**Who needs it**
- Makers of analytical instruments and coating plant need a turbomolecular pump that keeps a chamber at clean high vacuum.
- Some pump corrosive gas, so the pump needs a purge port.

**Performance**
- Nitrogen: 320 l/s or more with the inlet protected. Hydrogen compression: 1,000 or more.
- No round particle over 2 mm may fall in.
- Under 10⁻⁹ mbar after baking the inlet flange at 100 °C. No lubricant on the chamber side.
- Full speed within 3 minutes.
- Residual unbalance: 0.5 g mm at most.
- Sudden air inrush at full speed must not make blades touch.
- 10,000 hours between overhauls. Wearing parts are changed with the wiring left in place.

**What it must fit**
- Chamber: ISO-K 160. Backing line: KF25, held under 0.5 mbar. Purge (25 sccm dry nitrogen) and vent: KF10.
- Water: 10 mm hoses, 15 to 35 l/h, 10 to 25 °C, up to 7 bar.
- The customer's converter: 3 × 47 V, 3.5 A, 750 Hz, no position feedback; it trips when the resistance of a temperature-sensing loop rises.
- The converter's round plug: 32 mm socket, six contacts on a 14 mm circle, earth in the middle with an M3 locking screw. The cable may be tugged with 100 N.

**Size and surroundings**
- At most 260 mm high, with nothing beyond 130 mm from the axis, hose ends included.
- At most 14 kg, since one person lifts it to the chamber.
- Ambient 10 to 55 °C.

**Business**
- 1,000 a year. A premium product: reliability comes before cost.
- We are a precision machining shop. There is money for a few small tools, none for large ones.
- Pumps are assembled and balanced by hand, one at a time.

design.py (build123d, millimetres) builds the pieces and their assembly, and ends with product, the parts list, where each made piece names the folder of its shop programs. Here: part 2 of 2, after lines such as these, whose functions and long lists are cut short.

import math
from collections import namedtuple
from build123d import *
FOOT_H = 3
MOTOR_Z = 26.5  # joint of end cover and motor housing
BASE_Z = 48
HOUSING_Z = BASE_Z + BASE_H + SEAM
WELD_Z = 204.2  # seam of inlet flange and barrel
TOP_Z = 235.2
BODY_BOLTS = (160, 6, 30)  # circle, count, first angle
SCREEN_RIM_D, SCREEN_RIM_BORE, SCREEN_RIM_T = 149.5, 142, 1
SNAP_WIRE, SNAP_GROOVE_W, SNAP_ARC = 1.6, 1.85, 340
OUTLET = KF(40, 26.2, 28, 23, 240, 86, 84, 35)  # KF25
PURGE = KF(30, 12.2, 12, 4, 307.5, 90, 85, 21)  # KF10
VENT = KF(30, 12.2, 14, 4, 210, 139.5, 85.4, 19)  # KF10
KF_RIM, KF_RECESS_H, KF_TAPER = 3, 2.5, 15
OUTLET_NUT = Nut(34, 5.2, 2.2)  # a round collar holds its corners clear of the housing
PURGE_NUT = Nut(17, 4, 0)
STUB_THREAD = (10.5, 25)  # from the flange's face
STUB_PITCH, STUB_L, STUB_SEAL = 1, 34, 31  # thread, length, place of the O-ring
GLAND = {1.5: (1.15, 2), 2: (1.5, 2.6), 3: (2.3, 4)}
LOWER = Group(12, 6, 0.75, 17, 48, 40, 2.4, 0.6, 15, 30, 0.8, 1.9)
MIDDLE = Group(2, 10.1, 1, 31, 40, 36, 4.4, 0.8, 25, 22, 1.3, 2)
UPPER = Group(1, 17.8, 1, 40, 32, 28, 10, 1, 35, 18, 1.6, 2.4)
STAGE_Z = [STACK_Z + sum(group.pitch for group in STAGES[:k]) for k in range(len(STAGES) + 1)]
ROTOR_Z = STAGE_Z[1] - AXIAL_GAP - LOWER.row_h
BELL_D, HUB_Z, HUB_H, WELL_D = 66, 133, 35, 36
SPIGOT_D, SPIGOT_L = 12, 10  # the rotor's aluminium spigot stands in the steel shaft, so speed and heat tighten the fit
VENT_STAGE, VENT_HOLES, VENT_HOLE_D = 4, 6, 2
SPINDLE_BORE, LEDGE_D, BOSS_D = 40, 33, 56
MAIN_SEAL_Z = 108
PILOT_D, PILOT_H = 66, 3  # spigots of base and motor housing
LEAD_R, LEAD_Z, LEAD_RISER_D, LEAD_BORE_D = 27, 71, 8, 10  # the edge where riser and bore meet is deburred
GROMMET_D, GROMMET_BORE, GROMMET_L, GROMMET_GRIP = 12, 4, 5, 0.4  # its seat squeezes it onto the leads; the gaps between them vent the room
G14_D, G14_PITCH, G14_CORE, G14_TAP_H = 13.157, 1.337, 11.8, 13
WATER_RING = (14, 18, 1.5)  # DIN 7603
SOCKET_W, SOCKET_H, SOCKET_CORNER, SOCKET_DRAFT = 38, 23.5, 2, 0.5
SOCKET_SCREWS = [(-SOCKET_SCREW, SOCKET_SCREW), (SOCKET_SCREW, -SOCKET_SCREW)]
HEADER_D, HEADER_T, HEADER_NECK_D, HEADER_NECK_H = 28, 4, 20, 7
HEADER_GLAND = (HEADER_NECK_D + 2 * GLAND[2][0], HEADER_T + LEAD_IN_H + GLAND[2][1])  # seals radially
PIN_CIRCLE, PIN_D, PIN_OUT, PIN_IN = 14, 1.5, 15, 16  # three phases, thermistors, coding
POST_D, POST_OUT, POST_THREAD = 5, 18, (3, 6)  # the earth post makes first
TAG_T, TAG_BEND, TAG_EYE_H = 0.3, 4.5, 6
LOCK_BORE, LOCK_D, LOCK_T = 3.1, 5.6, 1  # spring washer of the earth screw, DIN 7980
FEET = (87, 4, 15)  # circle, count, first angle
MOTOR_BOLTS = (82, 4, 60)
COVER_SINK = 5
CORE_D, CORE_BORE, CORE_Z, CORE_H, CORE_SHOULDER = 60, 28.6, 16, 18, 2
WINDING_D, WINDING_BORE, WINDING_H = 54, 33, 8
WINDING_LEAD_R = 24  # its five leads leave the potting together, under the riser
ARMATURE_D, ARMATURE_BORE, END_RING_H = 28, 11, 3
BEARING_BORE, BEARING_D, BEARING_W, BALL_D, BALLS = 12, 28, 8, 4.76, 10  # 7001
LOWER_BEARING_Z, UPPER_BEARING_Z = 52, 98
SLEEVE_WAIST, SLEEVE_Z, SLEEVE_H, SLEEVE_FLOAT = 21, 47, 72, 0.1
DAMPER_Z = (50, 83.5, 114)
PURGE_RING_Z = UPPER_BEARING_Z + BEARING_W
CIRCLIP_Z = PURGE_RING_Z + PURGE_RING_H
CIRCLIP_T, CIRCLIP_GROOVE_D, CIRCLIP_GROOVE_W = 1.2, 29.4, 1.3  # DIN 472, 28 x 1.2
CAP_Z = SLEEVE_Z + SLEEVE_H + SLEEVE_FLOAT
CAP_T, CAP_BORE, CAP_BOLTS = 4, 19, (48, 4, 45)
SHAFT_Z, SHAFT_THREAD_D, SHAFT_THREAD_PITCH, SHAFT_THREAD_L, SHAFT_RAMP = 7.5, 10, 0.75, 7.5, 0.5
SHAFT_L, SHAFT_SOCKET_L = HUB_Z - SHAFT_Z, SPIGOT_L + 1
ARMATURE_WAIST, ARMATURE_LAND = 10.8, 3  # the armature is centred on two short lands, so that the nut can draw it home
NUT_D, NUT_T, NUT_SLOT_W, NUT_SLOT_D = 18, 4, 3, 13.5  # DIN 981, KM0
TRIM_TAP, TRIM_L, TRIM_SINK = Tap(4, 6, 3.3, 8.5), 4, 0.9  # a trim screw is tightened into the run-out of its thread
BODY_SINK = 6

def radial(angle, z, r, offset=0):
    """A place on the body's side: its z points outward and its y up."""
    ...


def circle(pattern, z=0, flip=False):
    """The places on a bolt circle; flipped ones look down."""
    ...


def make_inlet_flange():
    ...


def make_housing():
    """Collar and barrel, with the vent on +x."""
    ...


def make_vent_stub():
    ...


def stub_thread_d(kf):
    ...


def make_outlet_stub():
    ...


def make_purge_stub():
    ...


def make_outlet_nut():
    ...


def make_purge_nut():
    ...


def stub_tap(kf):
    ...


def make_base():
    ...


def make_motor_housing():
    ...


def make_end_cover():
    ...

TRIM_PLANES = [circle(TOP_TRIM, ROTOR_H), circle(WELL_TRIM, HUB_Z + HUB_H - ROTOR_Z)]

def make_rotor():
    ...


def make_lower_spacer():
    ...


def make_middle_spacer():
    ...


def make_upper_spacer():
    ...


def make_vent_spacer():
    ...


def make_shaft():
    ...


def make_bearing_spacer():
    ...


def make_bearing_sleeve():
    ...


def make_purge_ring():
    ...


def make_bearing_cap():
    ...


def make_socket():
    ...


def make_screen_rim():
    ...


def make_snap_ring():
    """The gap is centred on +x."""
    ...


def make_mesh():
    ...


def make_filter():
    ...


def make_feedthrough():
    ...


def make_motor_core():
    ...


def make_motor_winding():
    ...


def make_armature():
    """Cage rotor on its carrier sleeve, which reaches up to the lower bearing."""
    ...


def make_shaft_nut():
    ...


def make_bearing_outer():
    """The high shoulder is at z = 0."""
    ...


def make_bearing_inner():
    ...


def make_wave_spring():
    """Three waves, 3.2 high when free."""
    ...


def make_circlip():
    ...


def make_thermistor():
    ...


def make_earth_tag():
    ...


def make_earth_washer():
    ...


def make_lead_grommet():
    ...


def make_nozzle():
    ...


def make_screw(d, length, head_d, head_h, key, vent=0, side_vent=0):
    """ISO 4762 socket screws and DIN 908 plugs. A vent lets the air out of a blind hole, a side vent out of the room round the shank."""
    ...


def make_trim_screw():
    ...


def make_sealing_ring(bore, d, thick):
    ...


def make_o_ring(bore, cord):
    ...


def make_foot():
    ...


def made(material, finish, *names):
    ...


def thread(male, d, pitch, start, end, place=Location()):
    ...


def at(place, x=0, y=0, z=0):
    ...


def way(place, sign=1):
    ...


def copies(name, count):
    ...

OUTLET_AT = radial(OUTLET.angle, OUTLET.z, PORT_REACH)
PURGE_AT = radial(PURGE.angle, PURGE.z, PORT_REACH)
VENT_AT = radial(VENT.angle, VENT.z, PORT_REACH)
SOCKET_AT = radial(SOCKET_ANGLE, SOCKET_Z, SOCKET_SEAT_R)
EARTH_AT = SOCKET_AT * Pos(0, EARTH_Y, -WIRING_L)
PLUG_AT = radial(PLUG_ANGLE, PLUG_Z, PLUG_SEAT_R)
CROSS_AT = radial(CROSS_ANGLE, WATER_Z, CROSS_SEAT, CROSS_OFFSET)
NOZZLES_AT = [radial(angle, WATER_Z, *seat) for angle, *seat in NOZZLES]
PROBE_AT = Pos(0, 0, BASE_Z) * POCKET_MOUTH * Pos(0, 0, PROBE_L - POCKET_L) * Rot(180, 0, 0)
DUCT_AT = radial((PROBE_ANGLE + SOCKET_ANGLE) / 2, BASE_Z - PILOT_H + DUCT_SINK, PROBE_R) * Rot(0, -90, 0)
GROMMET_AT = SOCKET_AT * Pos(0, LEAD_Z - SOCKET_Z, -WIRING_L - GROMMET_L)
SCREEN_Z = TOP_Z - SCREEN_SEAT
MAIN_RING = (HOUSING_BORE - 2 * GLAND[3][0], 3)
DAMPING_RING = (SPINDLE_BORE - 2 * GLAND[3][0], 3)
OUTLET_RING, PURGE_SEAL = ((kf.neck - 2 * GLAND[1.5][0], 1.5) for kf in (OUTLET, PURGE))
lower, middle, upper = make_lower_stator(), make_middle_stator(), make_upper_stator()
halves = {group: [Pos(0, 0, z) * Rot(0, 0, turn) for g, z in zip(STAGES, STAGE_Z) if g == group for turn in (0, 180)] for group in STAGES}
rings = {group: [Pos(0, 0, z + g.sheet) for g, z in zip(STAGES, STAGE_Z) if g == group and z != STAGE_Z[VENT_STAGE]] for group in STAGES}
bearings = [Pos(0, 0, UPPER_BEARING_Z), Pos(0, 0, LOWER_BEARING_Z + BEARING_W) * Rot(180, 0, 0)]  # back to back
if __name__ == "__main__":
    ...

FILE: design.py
    trims = [Pos(0, 0, ROTOR_Z - TRIM_SINK) * place for holes in TRIM_PLANES for place in holes[::len(holes) // 2]]  # balancing picks their holes and lengths
    assembly = Compound(children=[
        Pos(0, 0, BASE_Z) * make_base(),  # Base-1
        Pos(0, 0, HOUSING_Z) * Rot(0, 0, VENT.angle) * make_housing(),  # Housing-1
        Pos(0, 0, WELD_Z) * make_inlet_flange(),  # Inlet flange-1
        VENT_AT * make_vent_stub(),  # Vent stub-1
        OUTLET_AT * make_outlet_stub(),  # Outlet stub-1
        radial(OUTLET.angle, OUTLET.z, OUTLET.seat_r) * make_outlet_nut(),  # Outlet nut-1
        PURGE_AT * make_purge_stub(),  # Purge stub-1
        radial(PURGE.angle, PURGE.z, PURGE.seat_r) * make_purge_nut(),  # Purge nut-1
        *[place * Pos(0, 0, -KF_RECESS_H) * make_filter() for place in (VENT_AT, PURGE_AT)],  # Filter
        Pos(0, 0, SCREEN_Z) * make_screen_rim(),  # Screen rim-1
        Pos(0, 0, SCREEN_Z + SCREEN_RIM_T) * Rot(0, 0, 45) * make_mesh(),  # Screen mesh-1
        Pos(0, 0, SCREEN_Z + SCREEN_RIM_T + SNAP_WIRE / 2) * Rot(0, 0, -90) * make_snap_ring(),  # Snap ring-1
        Pos(0, 0, ROTOR_Z) * make_rotor(),  # Rotor-1
        *[place * lower for place in halves[LOWER]],  # Lower stator
        *[place * middle for place in halves[MIDDLE]],  # Middle stator
        *[place * upper for place in halves[UPPER]],  # Upper stator
        *[place * make_lower_spacer() for place in rings[LOWER]],  # Lower spacer
        Pos(0, 0, STAGE_Z[VENT_STAGE] + LOWER.sheet) * make_vent_spacer(),  # Vent spacer-1
        *[place * make_middle_spacer() for place in rings[MIDDLE]],  # Middle spacer
        *[place * make_upper_spacer() for place in rings[UPPER]],  # Upper spacer
        Pos(0, 0, SHAFT_Z) * make_shaft(),  # Shaft-1
        Pos(0, 0, HUB_Z + HUB_H) * make_screw(6, 60, 10, 6, 5, vent=1.5, side_vent=1),  # Rotor screw-1
        *[place * make_trim_screw() for place in trims],  # Trim screw
        *[place * make_bearing_outer() for place in bearings],  # Bearing outer ring
        *[place * make_bearing_inner() for place in bearings],  # Bearing inner ring
        Pos(0, 0, LOWER_BEARING_Z + BEARING_W) * make_bearing_spacer(),  # Bearing spacer-1
        Pos(0, 0, LOWER_BEARING_Z + BEARING_W) * make_wave_spring(),  # Wave spring-1
        Pos(0, 0, SLEEVE_Z) * make_bearing_sleeve(),  # Bearing sleeve-1
        Pos(0, 0, PURGE_RING_Z) * make_purge_ring(),  # Purge ring-1
        Pos(0, 0, CIRCLIP_Z) * make_circlip(),  # Circlip-1
        *[Pos(0, 0, z) * make_o_ring(*DAMPING_RING) for z in DAMPER_Z],  # Damping ring
        Pos(0, 0, CAP_Z) * make_bearing_cap(),  # Bearing cap-1
        *[place * make_screw(3, 10, 5.5, 3, 2.5, vent=0.8) for place in circle(CAP_BOLTS, CAP_Z + CAP_T)],  # Cap screw
        Pos(0, 0, CORE_Z) * make_armature(),  # Motor armature-1
        Pos(0, 0, CORE_Z - END_RING_H - NUT_T) * make_shaft_nut(),  # Shaft nut-1
        Pos(0, 0, CORE_Z) * make_motor_core(),  # Motor core-1
        Pos(0, 0, CORE_Z) * make_motor_winding(),  # Motor winding-1
        PROBE_AT * make_thermistor(),  # Thermistor-1
        Pos(0, 0, MOTOR_Z) * make_motor_housing(),  # Motor housing-1
        Pos(0, 0, FOOT_H) * make_end_cover(),  # End cover-1
        *[Pos(0, 0, z - GLAND[2][0] / 2) * make_o_ring(PILOT_D, 2) for z in (BASE_Z, MOTOR_Z)],  # Motor seal
        *[place * make_screw(4, 50, 7, 4, 3) for place in circle(MOTOR_BOLTS, FOOT_H + COVER_SINK, flip=True)],  # Cover screw
        *[place * make_foot() for place in circle(FEET, FOOT_H)],  # Foot
        Pos(0, 0, MAIN_SEAL_Z) * make_o_ring(*MAIN_RING),  # Housing seal-1
        *[place * make_screw(5, 60, 8.5, 5, 4) for place in circle(BODY_BOLTS, BASE_Z + BODY_SINK, flip=True)],  # Housing screw
        OUTLET_AT * Pos(0, 0, -STUB_SEAL) * make_o_ring(*OUTLET_RING),  # Outlet seal-1
        PURGE_AT * Pos(0, 0, -STUB_SEAL) * make_o_ring(*PURGE_SEAL),  # Purge seal-1
        SOCKET_AT * make_socket(),  # Socket-1
        SOCKET_AT * make_feedthrough(),  # Feedthrough-1
        SOCKET_AT * Pos(0, 0, GLAND[2][1] / 2 - HEADER_GLAND[1]) * make_o_ring(HEADER_NECK_D, 2),  # Feedthrough seal-1
        EARTH_AT * make_earth_tag(),  # Earth tag-1
        EARTH_AT * Pos(0, 0, TAG_T) * make_earth_washer(),  # Earth washer-1
        EARTH_AT * Pos(0, 0, TAG_T + LOCK_T) * make_screw(3, 6, 5.5, 3, 2.5, vent=0.8),  # Earth screw-1
        GROMMET_AT * make_lead_grommet(),  # Lead grommet-1
        *[SOCKET_AT * Pos(x, y, SOCKET_H) * make_screw(4, 30, 7, 4, 3) for x, y in SOCKET_SCREWS],  # Socket screw
        *[place * make_sealing_ring(*WATER_RING) for place in (*NOZZLES_AT, CROSS_AT)],  # Water seal
        *[place * Pos(0, 0, WATER_RING[2]) * make_nozzle() for place in NOZZLES_AT],  # Water nozzle
        CROSS_AT * Pos(0, 0, WATER_RING[2]) * make_screw(G14_D, 12, 18, 3, 6),  # Water plug-1
        PLUG_AT * make_screw(8, 8, 12, 3, 4, vent=1),  # Breather plug-1
    ])

    MOTOR = "frameless induction motor 60 x 18, 2 poles, 3 x 47 V 3.5 A 750 Hz, 300 W peak, PTC 130 C in the winding, PTFE leads"
    BEARING = "angular contact bearing 7001, 12 x 28 x 8, 15 deg, P4, ceramic balls, greased for life"
    pieces = {
        **made("stainless steel 304", "stainless", "Housing", "Inlet flange", "Vent stub", "Outlet stub", "Purge stub", "Screen rim", "Bearing spacer"),
        **made("aluminium 6061-T6", "aluminium", "Base", "Motor housing", "End cover", "Bearing cap", "Purge ring", "Lower spacer", "Vent spacer", "Middle spacer", "Upper spacer"),
        **made("aluminium 6061-T6", "black anodised", "Outlet nut", "Purge nut"),
        **made("aluminium 7075-T6", "aluminium", "Rotor"),
        **made("aluminium 5052-H32", "aluminium", "Lower stator", "Middle stator", "Upper stator"),
        **made("alloy steel 42CrMo4", "ground steel", "Shaft"),
        **made("stainless steel 420", "stainless", "Bearing sleeve"),
        **made("stainless spring steel 301", "dark steel", "Snap ring"),
        **made("PBT-GF30 V0", "black plastic", "Socket"),
        "Screen mesh": {"bought": "wire cloth disc 146, wire 0.4, pitch 2.2, domed", "material": "stainless steel 304", "finish": "stainless", "grams": 15},
        "Filter": {"bought": "sintered filter disc 9 x 2, porous, 20 micron", "material": "sintered stainless steel", "finish": "grey steel", "grams": 0.6},
        "Motor core": {"bought": MOTOR, "material": "laminated silicon steel", "finish": "steel", "grams": 220},
        "Motor winding": {"bought": MOTOR, "material": "copper, potted", "finish": "copper", "grams": 170},
        "Motor armature": {"bought": MOTOR, "material": "laminated silicon steel, copper cage", "finish": "steel", "grams": 110},
        "Bearing outer ring": {"bought": BEARING, "material": "bearing steel 100Cr6", "finish": "ground steel", "grams": 11},
        "Bearing inner ring": {"bought": BEARING, "material": "bearing steel 100Cr6", "finish": "ground steel", "grams": 8},
        "Wave spring": {"bought": "wave spring washer for bearing 6000, 25.6 x 21.4 x 0.3, 40 N", "material": "spring steel", "finish": "bright steel", "grams": 0.4, "flexible": True},
        "Circlip": {"bought": "bore circlip DIN 472 28 x 1.2, groove 29.4 x 1.3", "material": "spring steel", "finish": "blackened spring steel", "grams": 1.8},
        "Thermistor": {"bought": "PTC thermistor probe 3 x 12, 80 C, PTFE leads", "material": "stainless steel 304", "finish": "stainless", "grams": 0.5},
        "Feedthrough": {"bought": "glass-sealed vacuum feedthrough 28, 6 pins and earth post tapped M3, solder cups, 10 A 250 V", "material": "stainless steel 304, glass", "finish": "nickel", "grams": 38,
                        "threads": [thread(False, POST_THREAD[0], 0.5, POST_OUT, POST_OUT - POST_THREAD[1])]},
        "Earth tag": {"bought": "solder tag M3, tail bent up 90 deg", "material": "brass, tinned", "finish": "tinned", "grams": 0.1},
        "Earth washer": {"bought": "spring lock washer M3, DIN 7980, square section, 3.1 x 5.6 x 1, A4", "material": "stainless steel 316", "finish": "stainless", "grams": 0.1},
        "Lead grommet": {"bought": "cable grommet (gland insert) 12.4 x 4 x 5, for a 12 bore, FKM", "material": "rubber FKM", "finish": "black rubber", "grams": 0.9},
        "Water nozzle": {"bought": "hose barb fitting G1/4, hose 10 mm, straight, aluminium", "material": "aluminium", "finish": "black anodised", "grams": 8, "threads": [thread(True, G14_D, G14_PITCH, -1.5, -8)]},
        "Water plug": {"bought": "screw plug DIN908 G1/4, aluminium, anodised, hexagon socket 6", "material": "aluminium", "finish": "aluminium", "grams": 6, "threads": [thread(True, G14_D, G14_PITCH, -2, -12)]},
        "Breather plug": {"bought": "breather plug M8x1, head as DIN 908, bore 1, stainless", "material": "stainless steel 304", "finish": "stainless", "grams": 5, "threads": [thread(True, 8, 1, -1, -8)]},
        "Water seal": {"bought": "flat sealing ring DIN 7603 14 x 18 x 1.5, aluminium", "material": "aluminium", "finish": "aluminium", "grams": 0.4},
        "Trim screw": {"bought": "vented set screw M4x4, as ISO 4026, bore 1, A4", "material": "stainless steel 316", "finish": "stainless", "grams": 0.25, "threads": [thread(True, 4, 0.7, 0, -TRIM_L)]},
        "Shaft nut": {"bought": "bearing nut KM0, DIN 981, M10x0.75, 18 x 4, face ground", "material": "steel", "finish": "ground steel", "grams": 4,
                      "threads": [thread(False, SHAFT_THREAD_D, SHAFT_THREAD_PITCH, 0, NUT_T)]},
        "Foot": {"bought": "FOOT 10x3"},
        **{name: {"bought": f"vented socket screw M{d}x{length}, head as ISO 4762, A4-80", "material": "stainless steel 316", "finish": "stainless", "grams": grams,
                  "threads": [thread(True, d, pitch, 0, -length)]} for name, (d, pitch, length, grams) in
           {"Rotor screw": (6, 1, 60, 14), "Cap screw": (3, 0.5, 10, 0.9), "Earth screw": (3, 0.5, 6, 0.7)}.items()},
        **{name: {"bought": f"ISO4762 {size}", "finish": "stainless"} for name, size in {"Cover screw": "M4x50", "Housing screw": "M5x60", "Socket screw": "M4x30"}.items()},
        **{name: {"bought": f"ORING {size}", "material": "rubber FKM"} for name, size in  # those in outside grooves are stretched 1 to 3%
           {"Housing seal": "142x3", "Damping ring": "35x3", "Motor seal": "66x2", "Feedthrough seal": "20x2", "Outlet seal": "25x1.5", "Purge seal": "9.5x1.5"}.items()},
    }
    for name, kf, nut in (("Outlet", OUTLET, OUTLET_NUT), ("Purge", PURGE, PURGE_NUT)):  # each nut jams its stub's thread against the base
        pieces[f"{name} stub"]["threads"] = [thread(True, stub_thread_d(kf), STUB_PITCH, -STUB_THREAD[0], -STUB_THREAD[1])]
        pieces[f"{name} nut"]["threads"] = [thread(False, stub_thread_d(kf), STUB_PITCH, 0, nut.thick)]
    pieces["Base"]["threads"] = [thread(False, stub_thread_d(kf), STUB_PITCH, 0, -stub_tap(kf).depth, radial(kf.angle, kf.z - BASE_Z, kf.seat_r)) for kf in (OUTLET, PURGE)]
    pieces["Snap ring"]["flexible"] = True

    def put(names, source, travel):
        return {"put": names if isinstance(names, list) else [names], "from": source, "travel": travel}

    def behind_socket(r, angle, depth):
        return at(SOCKET_AT * Rot(0, 0, angle), r, 0, -depth)

    def coil(r, first, last, start, end):
        """Points of a service loop about the socket's axis, between two angles and two depths."""
        return [behind_socket(r, first + (last - first) * k / 12, start + (end - start) * k / 12) for k in range(13)]

    ABOVE, BELOW = [0, 0, 1], [0, 0, -1]
    JS4 = [-0.0025, 0.0025]
    PHASE_WIRE, PHASE_AMPS, SENSE_WIRE, SENSE_AMPS = "AWG20 PTFE", 3.5, "AWG26 PTFE", 0.002  # no air cools them: under half of their rating
    winding_top = CORE_Z + CORE_H + WINDING_H
    solder_cups = {"on": "Feedthrough-1", "by": "solder", "at": at(SOCKET_AT, z=-PIN_IN), "out": way(SOCKET_AT, -1)}  # shrink tube covers each joint
    stator_names = [*copies("Lower stator", 2 * LOWER.stages), *copies("Middle stator", 2 * MIDDLE.stages), *copies("Upper stator", 2 * UPPER.stages)]
    ring_names = [*copies("Lower spacer", LOWER.stages - 1), *copies("Middle spacer", MIDDLE.stages), *copies("Upper spacer", UPPER.stages)]
    ring_names.insert(VENT_STAGE, "Vent spacer-1")
    stack = [step for k, ring in enumerate(ring_names) for step in
             (put(stator_names[2 * k], [1, 0, 0], 90), put(stator_names[2 * k + 1], [-1, 0, 0], 90), put(ring, ABOVE, 115))]

    product = {
        "name": "Turbomolecular vacuum pump",
        "yearly": 1000,
        "pieces": pieces,
        "bodies": {"frame": ["Base-1"],  # with the sleeve, which floats 0.1 on its rings, and the lower outer ring, which slides on its spring
                   "rotor": ["Shaft-1", "Rotor-1", "Rotor screw-1", *copies("Trim screw", len(trims)), *copies("Bearing inner ring", 2), "Bearing spacer-1", "Motor armature-1", "Shaft nut-1"]},
        "joins": [
            ["Inlet flange-1", "Housing-1", "weld"], ["Vent stub-1", "Housing-1", "weld"],  # TIG, from inside; bore, shoulder and sealing face are finished afterwards
            ["Screen mesh-1", "Screen rim-1", "weld"],  # spot welds
            ["Snap ring-1", "Inlet flange-1", "snap"], ["Circlip-1", "Bearing sleeve-1", "snap"],
            ["Filter-1", "Vent stub-1", "press"], ["Filter-2", "Purge stub-1", "press"],
            *[[copy, "Shaft-1", "press"] for copy in ("Motor armature-1", *copies("Bearing inner ring", 2))],  # and clamped by the shaft nut
            ["Rotor-1", "Shaft-1", "press"],  # drawn in cold by the rotor screw, whose clamp drives it
            ["Motor core-1", "Motor housing-1", "press"],  # shrunk in at 130 C
            ["Thermistor-1", "Base-1", "glue"],  # vacuum epoxy
            ["Lead grommet-1", "Base-1", "press"],
            *[[foot, "End cover-1", "glue"] for foot in copies("Foot", FEET[1])],
        ],
        "tolerances": {  # what turns stays centred, and the sleeve keeps its float under the cap
            "Shaft": {"features": [*({"at": [BEARING_BORE / 2, 0, z + BEARING_W / 2 - SHAFT_Z], "size": JS4} for z in (LOWER_BEARING_Z, UPPER_BEARING_Z)),
                                   *({"at": [ARMATURE_BORE / 2, 0, z], "size": JS4} for z in (SHAFT_THREAD_L + ARMATURE_LAND, LOWER_BEARING_Z - SHAFT_Z - ARMATURE_LAND / 2)),
                                   {"at": [SPIGOT_D / 2, 0, SHAFT_L - SPIGOT_L / 2], "size": "JS5"}]},
            "Rotor": {"features": [{"at": [SPIGOT_D / 2, 0, HUB_Z - ROTOR_Z - SPIGOT_L / 2], "size": "js6"}]},
            "Bearing sleeve": {"datums": [[LEDGE_D / 2, 0, 0], [0, 0, UPPER_BEARING_Z + BEARING_W / 2 - SLEEVE_Z]],
                               "features": [{"at": [LEDGE_D / 2, 0, SLEEVE_H], "place": 0.02},
                                            {"at": [CIRCLIP_GROOVE_D / 2, 0, CIRCLIP_Z + CIRCLIP_GROOVE_W / 2 - SLEEVE_Z], "size": "H12"}]},  # DIN 472
            "Base": {"features": [{"at": [r, 0, z - BASE_Z], "place": 0.02} for r, z in ((DAMPING_RING[0] / 2, SLEEVE_Z), (CAP_BOLTS[0] / 2, CAP_Z))]},
        },
        "joints": [{"name": "spin", "type": "hinge", "on": "frame", "moves": "rotor", "at": [0, 0, UPPER_BEARING_Z], "axis": ABOVE}],  # this way the drive tightens rotor screw and shaft nut
        "harnesses": [  # in the backing vacuum: sleeves are PTFE, shrink tube is PVDF, and the flux is washed off; the converter outside feeds and protects them
            {"name": "Motor and thermistors", "after": "@motor",
             "ends": {"winding": {"on": "Motor winding-1", "by": "lead", "at": [-WINDING_LEAD_R, 0, winding_top], "out": ABOVE},
                      "probe": {"on": "Thermistor-1", "by": "lead", "at": at(PROBE_AT), "out": BELOW},
                      "link": {"by": "splice", "at": behind_socket(4.5, 30, 21), "along": way(SOCKET_AT), "after": "Lead grommet-1"},  # crimped and sleeved outside the base
                      "feedthrough": {**solder_cups, "pins": {str(pin): behind_socket(PIN_CIRCLE / 2, 60 + 60 * pin, PIN_IN) for pin in range(1, 6)}}},  # counted from the peg; 6, open, codes the pump's type
             "holds": {"duct": {"by": "glue", "on": "Base-1", "at": at(DUCT_AT), "along": way(DUCT_AT), "after": "Thermistor-1"},  # bedded in the thermistor's epoxy
                       "grommet": {"by": "Lead grommet-1", "at": at(GROMMET_AT, z=GROMMET_L / 2), "along": way(SOCKET_AT), "after": "Lead grommet-1"}},  # no pull and no slack reach the motor
             "runs": [{"via": ["winding", 37, "grommet"], "cover": "white sleeve"},
                      ["probe", 9, "duct"],
                      {"via": ["duct", 34, [-LEAD_R, -2.8, 55], "grommet"], "cover": "white sleeve"},
                      ["grommet", 75, *coil(7.5, 210, -120, 38, 29), "feedthrough"],  # it is soldered 45 off its seat, and goes in with one turn
                      ["grommet", 65, *coil(6, 120, -300, 36, 29), "link"]],
             "wires": [["U", "winding.1", "feedthrough.2", f"{PHASE_WIRE} brown", PHASE_AMPS],
                       ["V", "winding.2", "feedthrough.3", f"{PHASE_WIRE} black", PHASE_AMPS],
                       ["W", "winding.3", "feedthrough.4", f"{PHASE_WIRE} grey", PHASE_AMPS],
                       ["T1", "winding.4", "feedthrough.1", f"{SENSE_WIRE} blue", SENSE_AMPS],  # the thermistors of winding and base lie in series: either one trips the converter
                       ["TM", "winding.5", "link.1", f"{SENSE_WIRE} blue", SENSE_AMPS],
                       ["TM", "probe.1", "link.1", f"{SENSE_WIRE} white", SENSE_AMPS],
                       ["T2", "probe.2", "feedthrough.5", f"{SENSE_WIRE} white", SENSE_AMPS]]},
            {"name": "Earth", "after": "Earth tag-1",  # soldered to its tag on the bench
             "ends": {"tag": {"on": "Earth tag-1", "by": "solder", "at": at(EARTH_AT, TAG_BEND, -1, TAG_EYE_H), "out": BELOW}, "post": solder_cups},
             "runs": [["tag", 72, *coil(8.5, -10, -290, 36, 27), "post"]],  # the last wire to come taut
             "wires": [["PE", "tag.1", "post.1", f"{PHASE_WIRE} green-yellow"]]},
        ],
        "order": [
            {"group": "cartridge", "steps": [
                {"put": ["Shaft-1"]},
                put(["Bearing outer ring-1", "Bearing inner ring-1"], BELOW, 100), put("Bearing spacer-1", BELOW, 95), put("Bearing sleeve-1", BELOW, 115),
                put("Wave spring-1", BELOW, 60), put(["Bearing outer ring-2", "Bearing inner ring-2"], BELOW, 60),
                put("Motor armature-1", BELOW, 50), put("Shaft nut-1", BELOW, 10),
                put("Purge ring-1", ABOVE, 65), put("Circlip-1", ABOVE, 55), put(copies("Damping ring", 3), BELOW, 110)]},
            {"group": "motor", "steps": [{"put": ["Motor housing-1"]}, put(["Motor core-1", "Motor winding-1"], ABOVE, 45), put("Motor seal-1", ABOVE, 10)]},
            {"group": "earth", "steps": [{"put": ["Earth screw-1"]}, put("Earth washer-1", way(SOCKET_AT, -1), 10), put("Earth tag-1", way(SOCKET_AT, -1), 15)]},  # they go in together, on a long key
            {"group": "feedthrough", "steps": [{"put": ["Feedthrough-1"]}, put("Feedthrough seal-1", way(SOCKET_AT, -1), 15)]},
            {"group": "outlet", "steps": [{"put": ["Outlet stub-1"]}, put("Outlet nut-1", way(OUTLET_AT, -1), 25), put("Outlet seal-1", way(OUTLET_AT, -1), 10)]},
            {"group": "purge", "steps": [{"put": ["Purge stub-1"]}, put("Purge nut-1", way(PURGE_AT, -1), 25), put("Purge seal-1", way(PURGE_AT, -1), 10), put("Filter-2", way(PURGE_AT), 10)]},
            {"group": "housing", "steps": [{"put": ["Housing-1"]}, put("Vent stub-1", way(VENT_AT), 15), put("Inlet flange-1", ABOVE, 10), put("Filter-1", way(VENT_AT), 10)]},
            {"group": "screen", "steps": [{"put": ["Screen rim-1"]}, put("Screen mesh-1", ABOVE, 10)]},
            {"put": ["Base-1"]},
            put("@outlet", way(OUTLET_AT), 25), put("@purge", way(PURGE_AT), 25),
            *[step for k, place in enumerate(NOZZLES_AT, 1) for step in (put(f"Water seal-{k}", way(place), 10), put(f"Water nozzle-{k}", way(place), 15))],
            put("Water seal-3", way(CROSS_AT), 20), put("Water plug-1", way(CROSS_AT), 30),
            put("@cartridge", ABOVE, 115), put("Bearing cap-1", ABOVE, 50), put(copies("Cap screw", CAP_BOLTS[1]), ABOVE, 15),
            put("Rotor-1", ABOVE, 25), put("Rotor screw-1", ABOVE, 120), put("Breather plug-1", way(PLUG_AT), 15),
            put("Thermistor-1", BELOW, 15), put("@motor", BELOW, 45), put("Motor seal-2", BELOW, 25), put("End cover-1", BELOW, 25),
            put(copies("Cover screw", MOTOR_BOLTS[1]), BELOW, 60), put(copies("Foot", FEET[1]), BELOW, 5),
            put("Lead grommet-1", way(SOCKET_AT), 55), put("@earth", way(SOCKET_AT), 55),  # the grommet slides over the leads while their ends are bare
            put("@feedthrough", way(SOCKET_AT), 20), put("Socket-1", way(SOCKET_AT), 25),
            put(copies("Socket screw", 2), way(SOCKET_AT), 35),
            put("Housing seal-1", ABOVE, 120), *stack,
            put("@housing", ABOVE, 125), put(copies("Housing screw", BODY_BOLTS[1]), BELOW, 70),
            put(copies("Trim screw", len(trims)), ABOVE, 75),  # the finished pump is run at speed, and trimmed in both planes to 0.4 g mm (G1)
            put("@screen", ABOVE, 15), {"put": ["Snap ring-1"], "in_place": "opened"},  # it is squeezed smaller, and springs open in its groove
        ],
        "show": [{"move": {"spin": 180}, "seconds": 2}, {"move": {"spin": 1440}, "seconds": 4, "steady": True}],
        "spec": {  # the volts are three-phase, the watts those of run-up, and the mbar need a metal seal at the inlet
            "size": [None, None, TOP_Z], "grams": 12000, "rpm": 45000, "volts": 47, "watts": 300, "mbar": 1e-10, "bake_c": 100, "range_c": [10, 55],
            "vacuum": ["Inlet flange-1", "Housing-1", "Base-1", "Motor housing-1", "End cover-1"],
            "mates": [["Inlet flange-1", "ISO-K160 flange", [0, 0, TOP_Z], ABOVE], ["Outlet stub-1", "KF25 flange", at(OUTLET_AT), way(OUTLET_AT)],
                      ["Purge stub-1", "KF10 flange", at(PURGE_AT), way(PURGE_AT)], ["Vent stub-1", "KF10 flange", at(VENT_AT), way(VENT_AT)]],
            "flows": [{"of": "nitrogen", "in": [0, 50, STAGE_Z[-1] + 2], "out": at(OUTLET_AT, z=-5)},
                      *[{"of": "nitrogen", "in": at(port, z=-8), "out": at(OUTLET_AT, z=-5)} for port in (PURGE_AT, VENT_AT)],  # behind the filters
                      {"of": "water", "bar": 7, "in": at(NOZZLES_AT[0], z=28), "out": at(NOZZLES_AT[1], z=28), "bore": 6}],
        },
    }
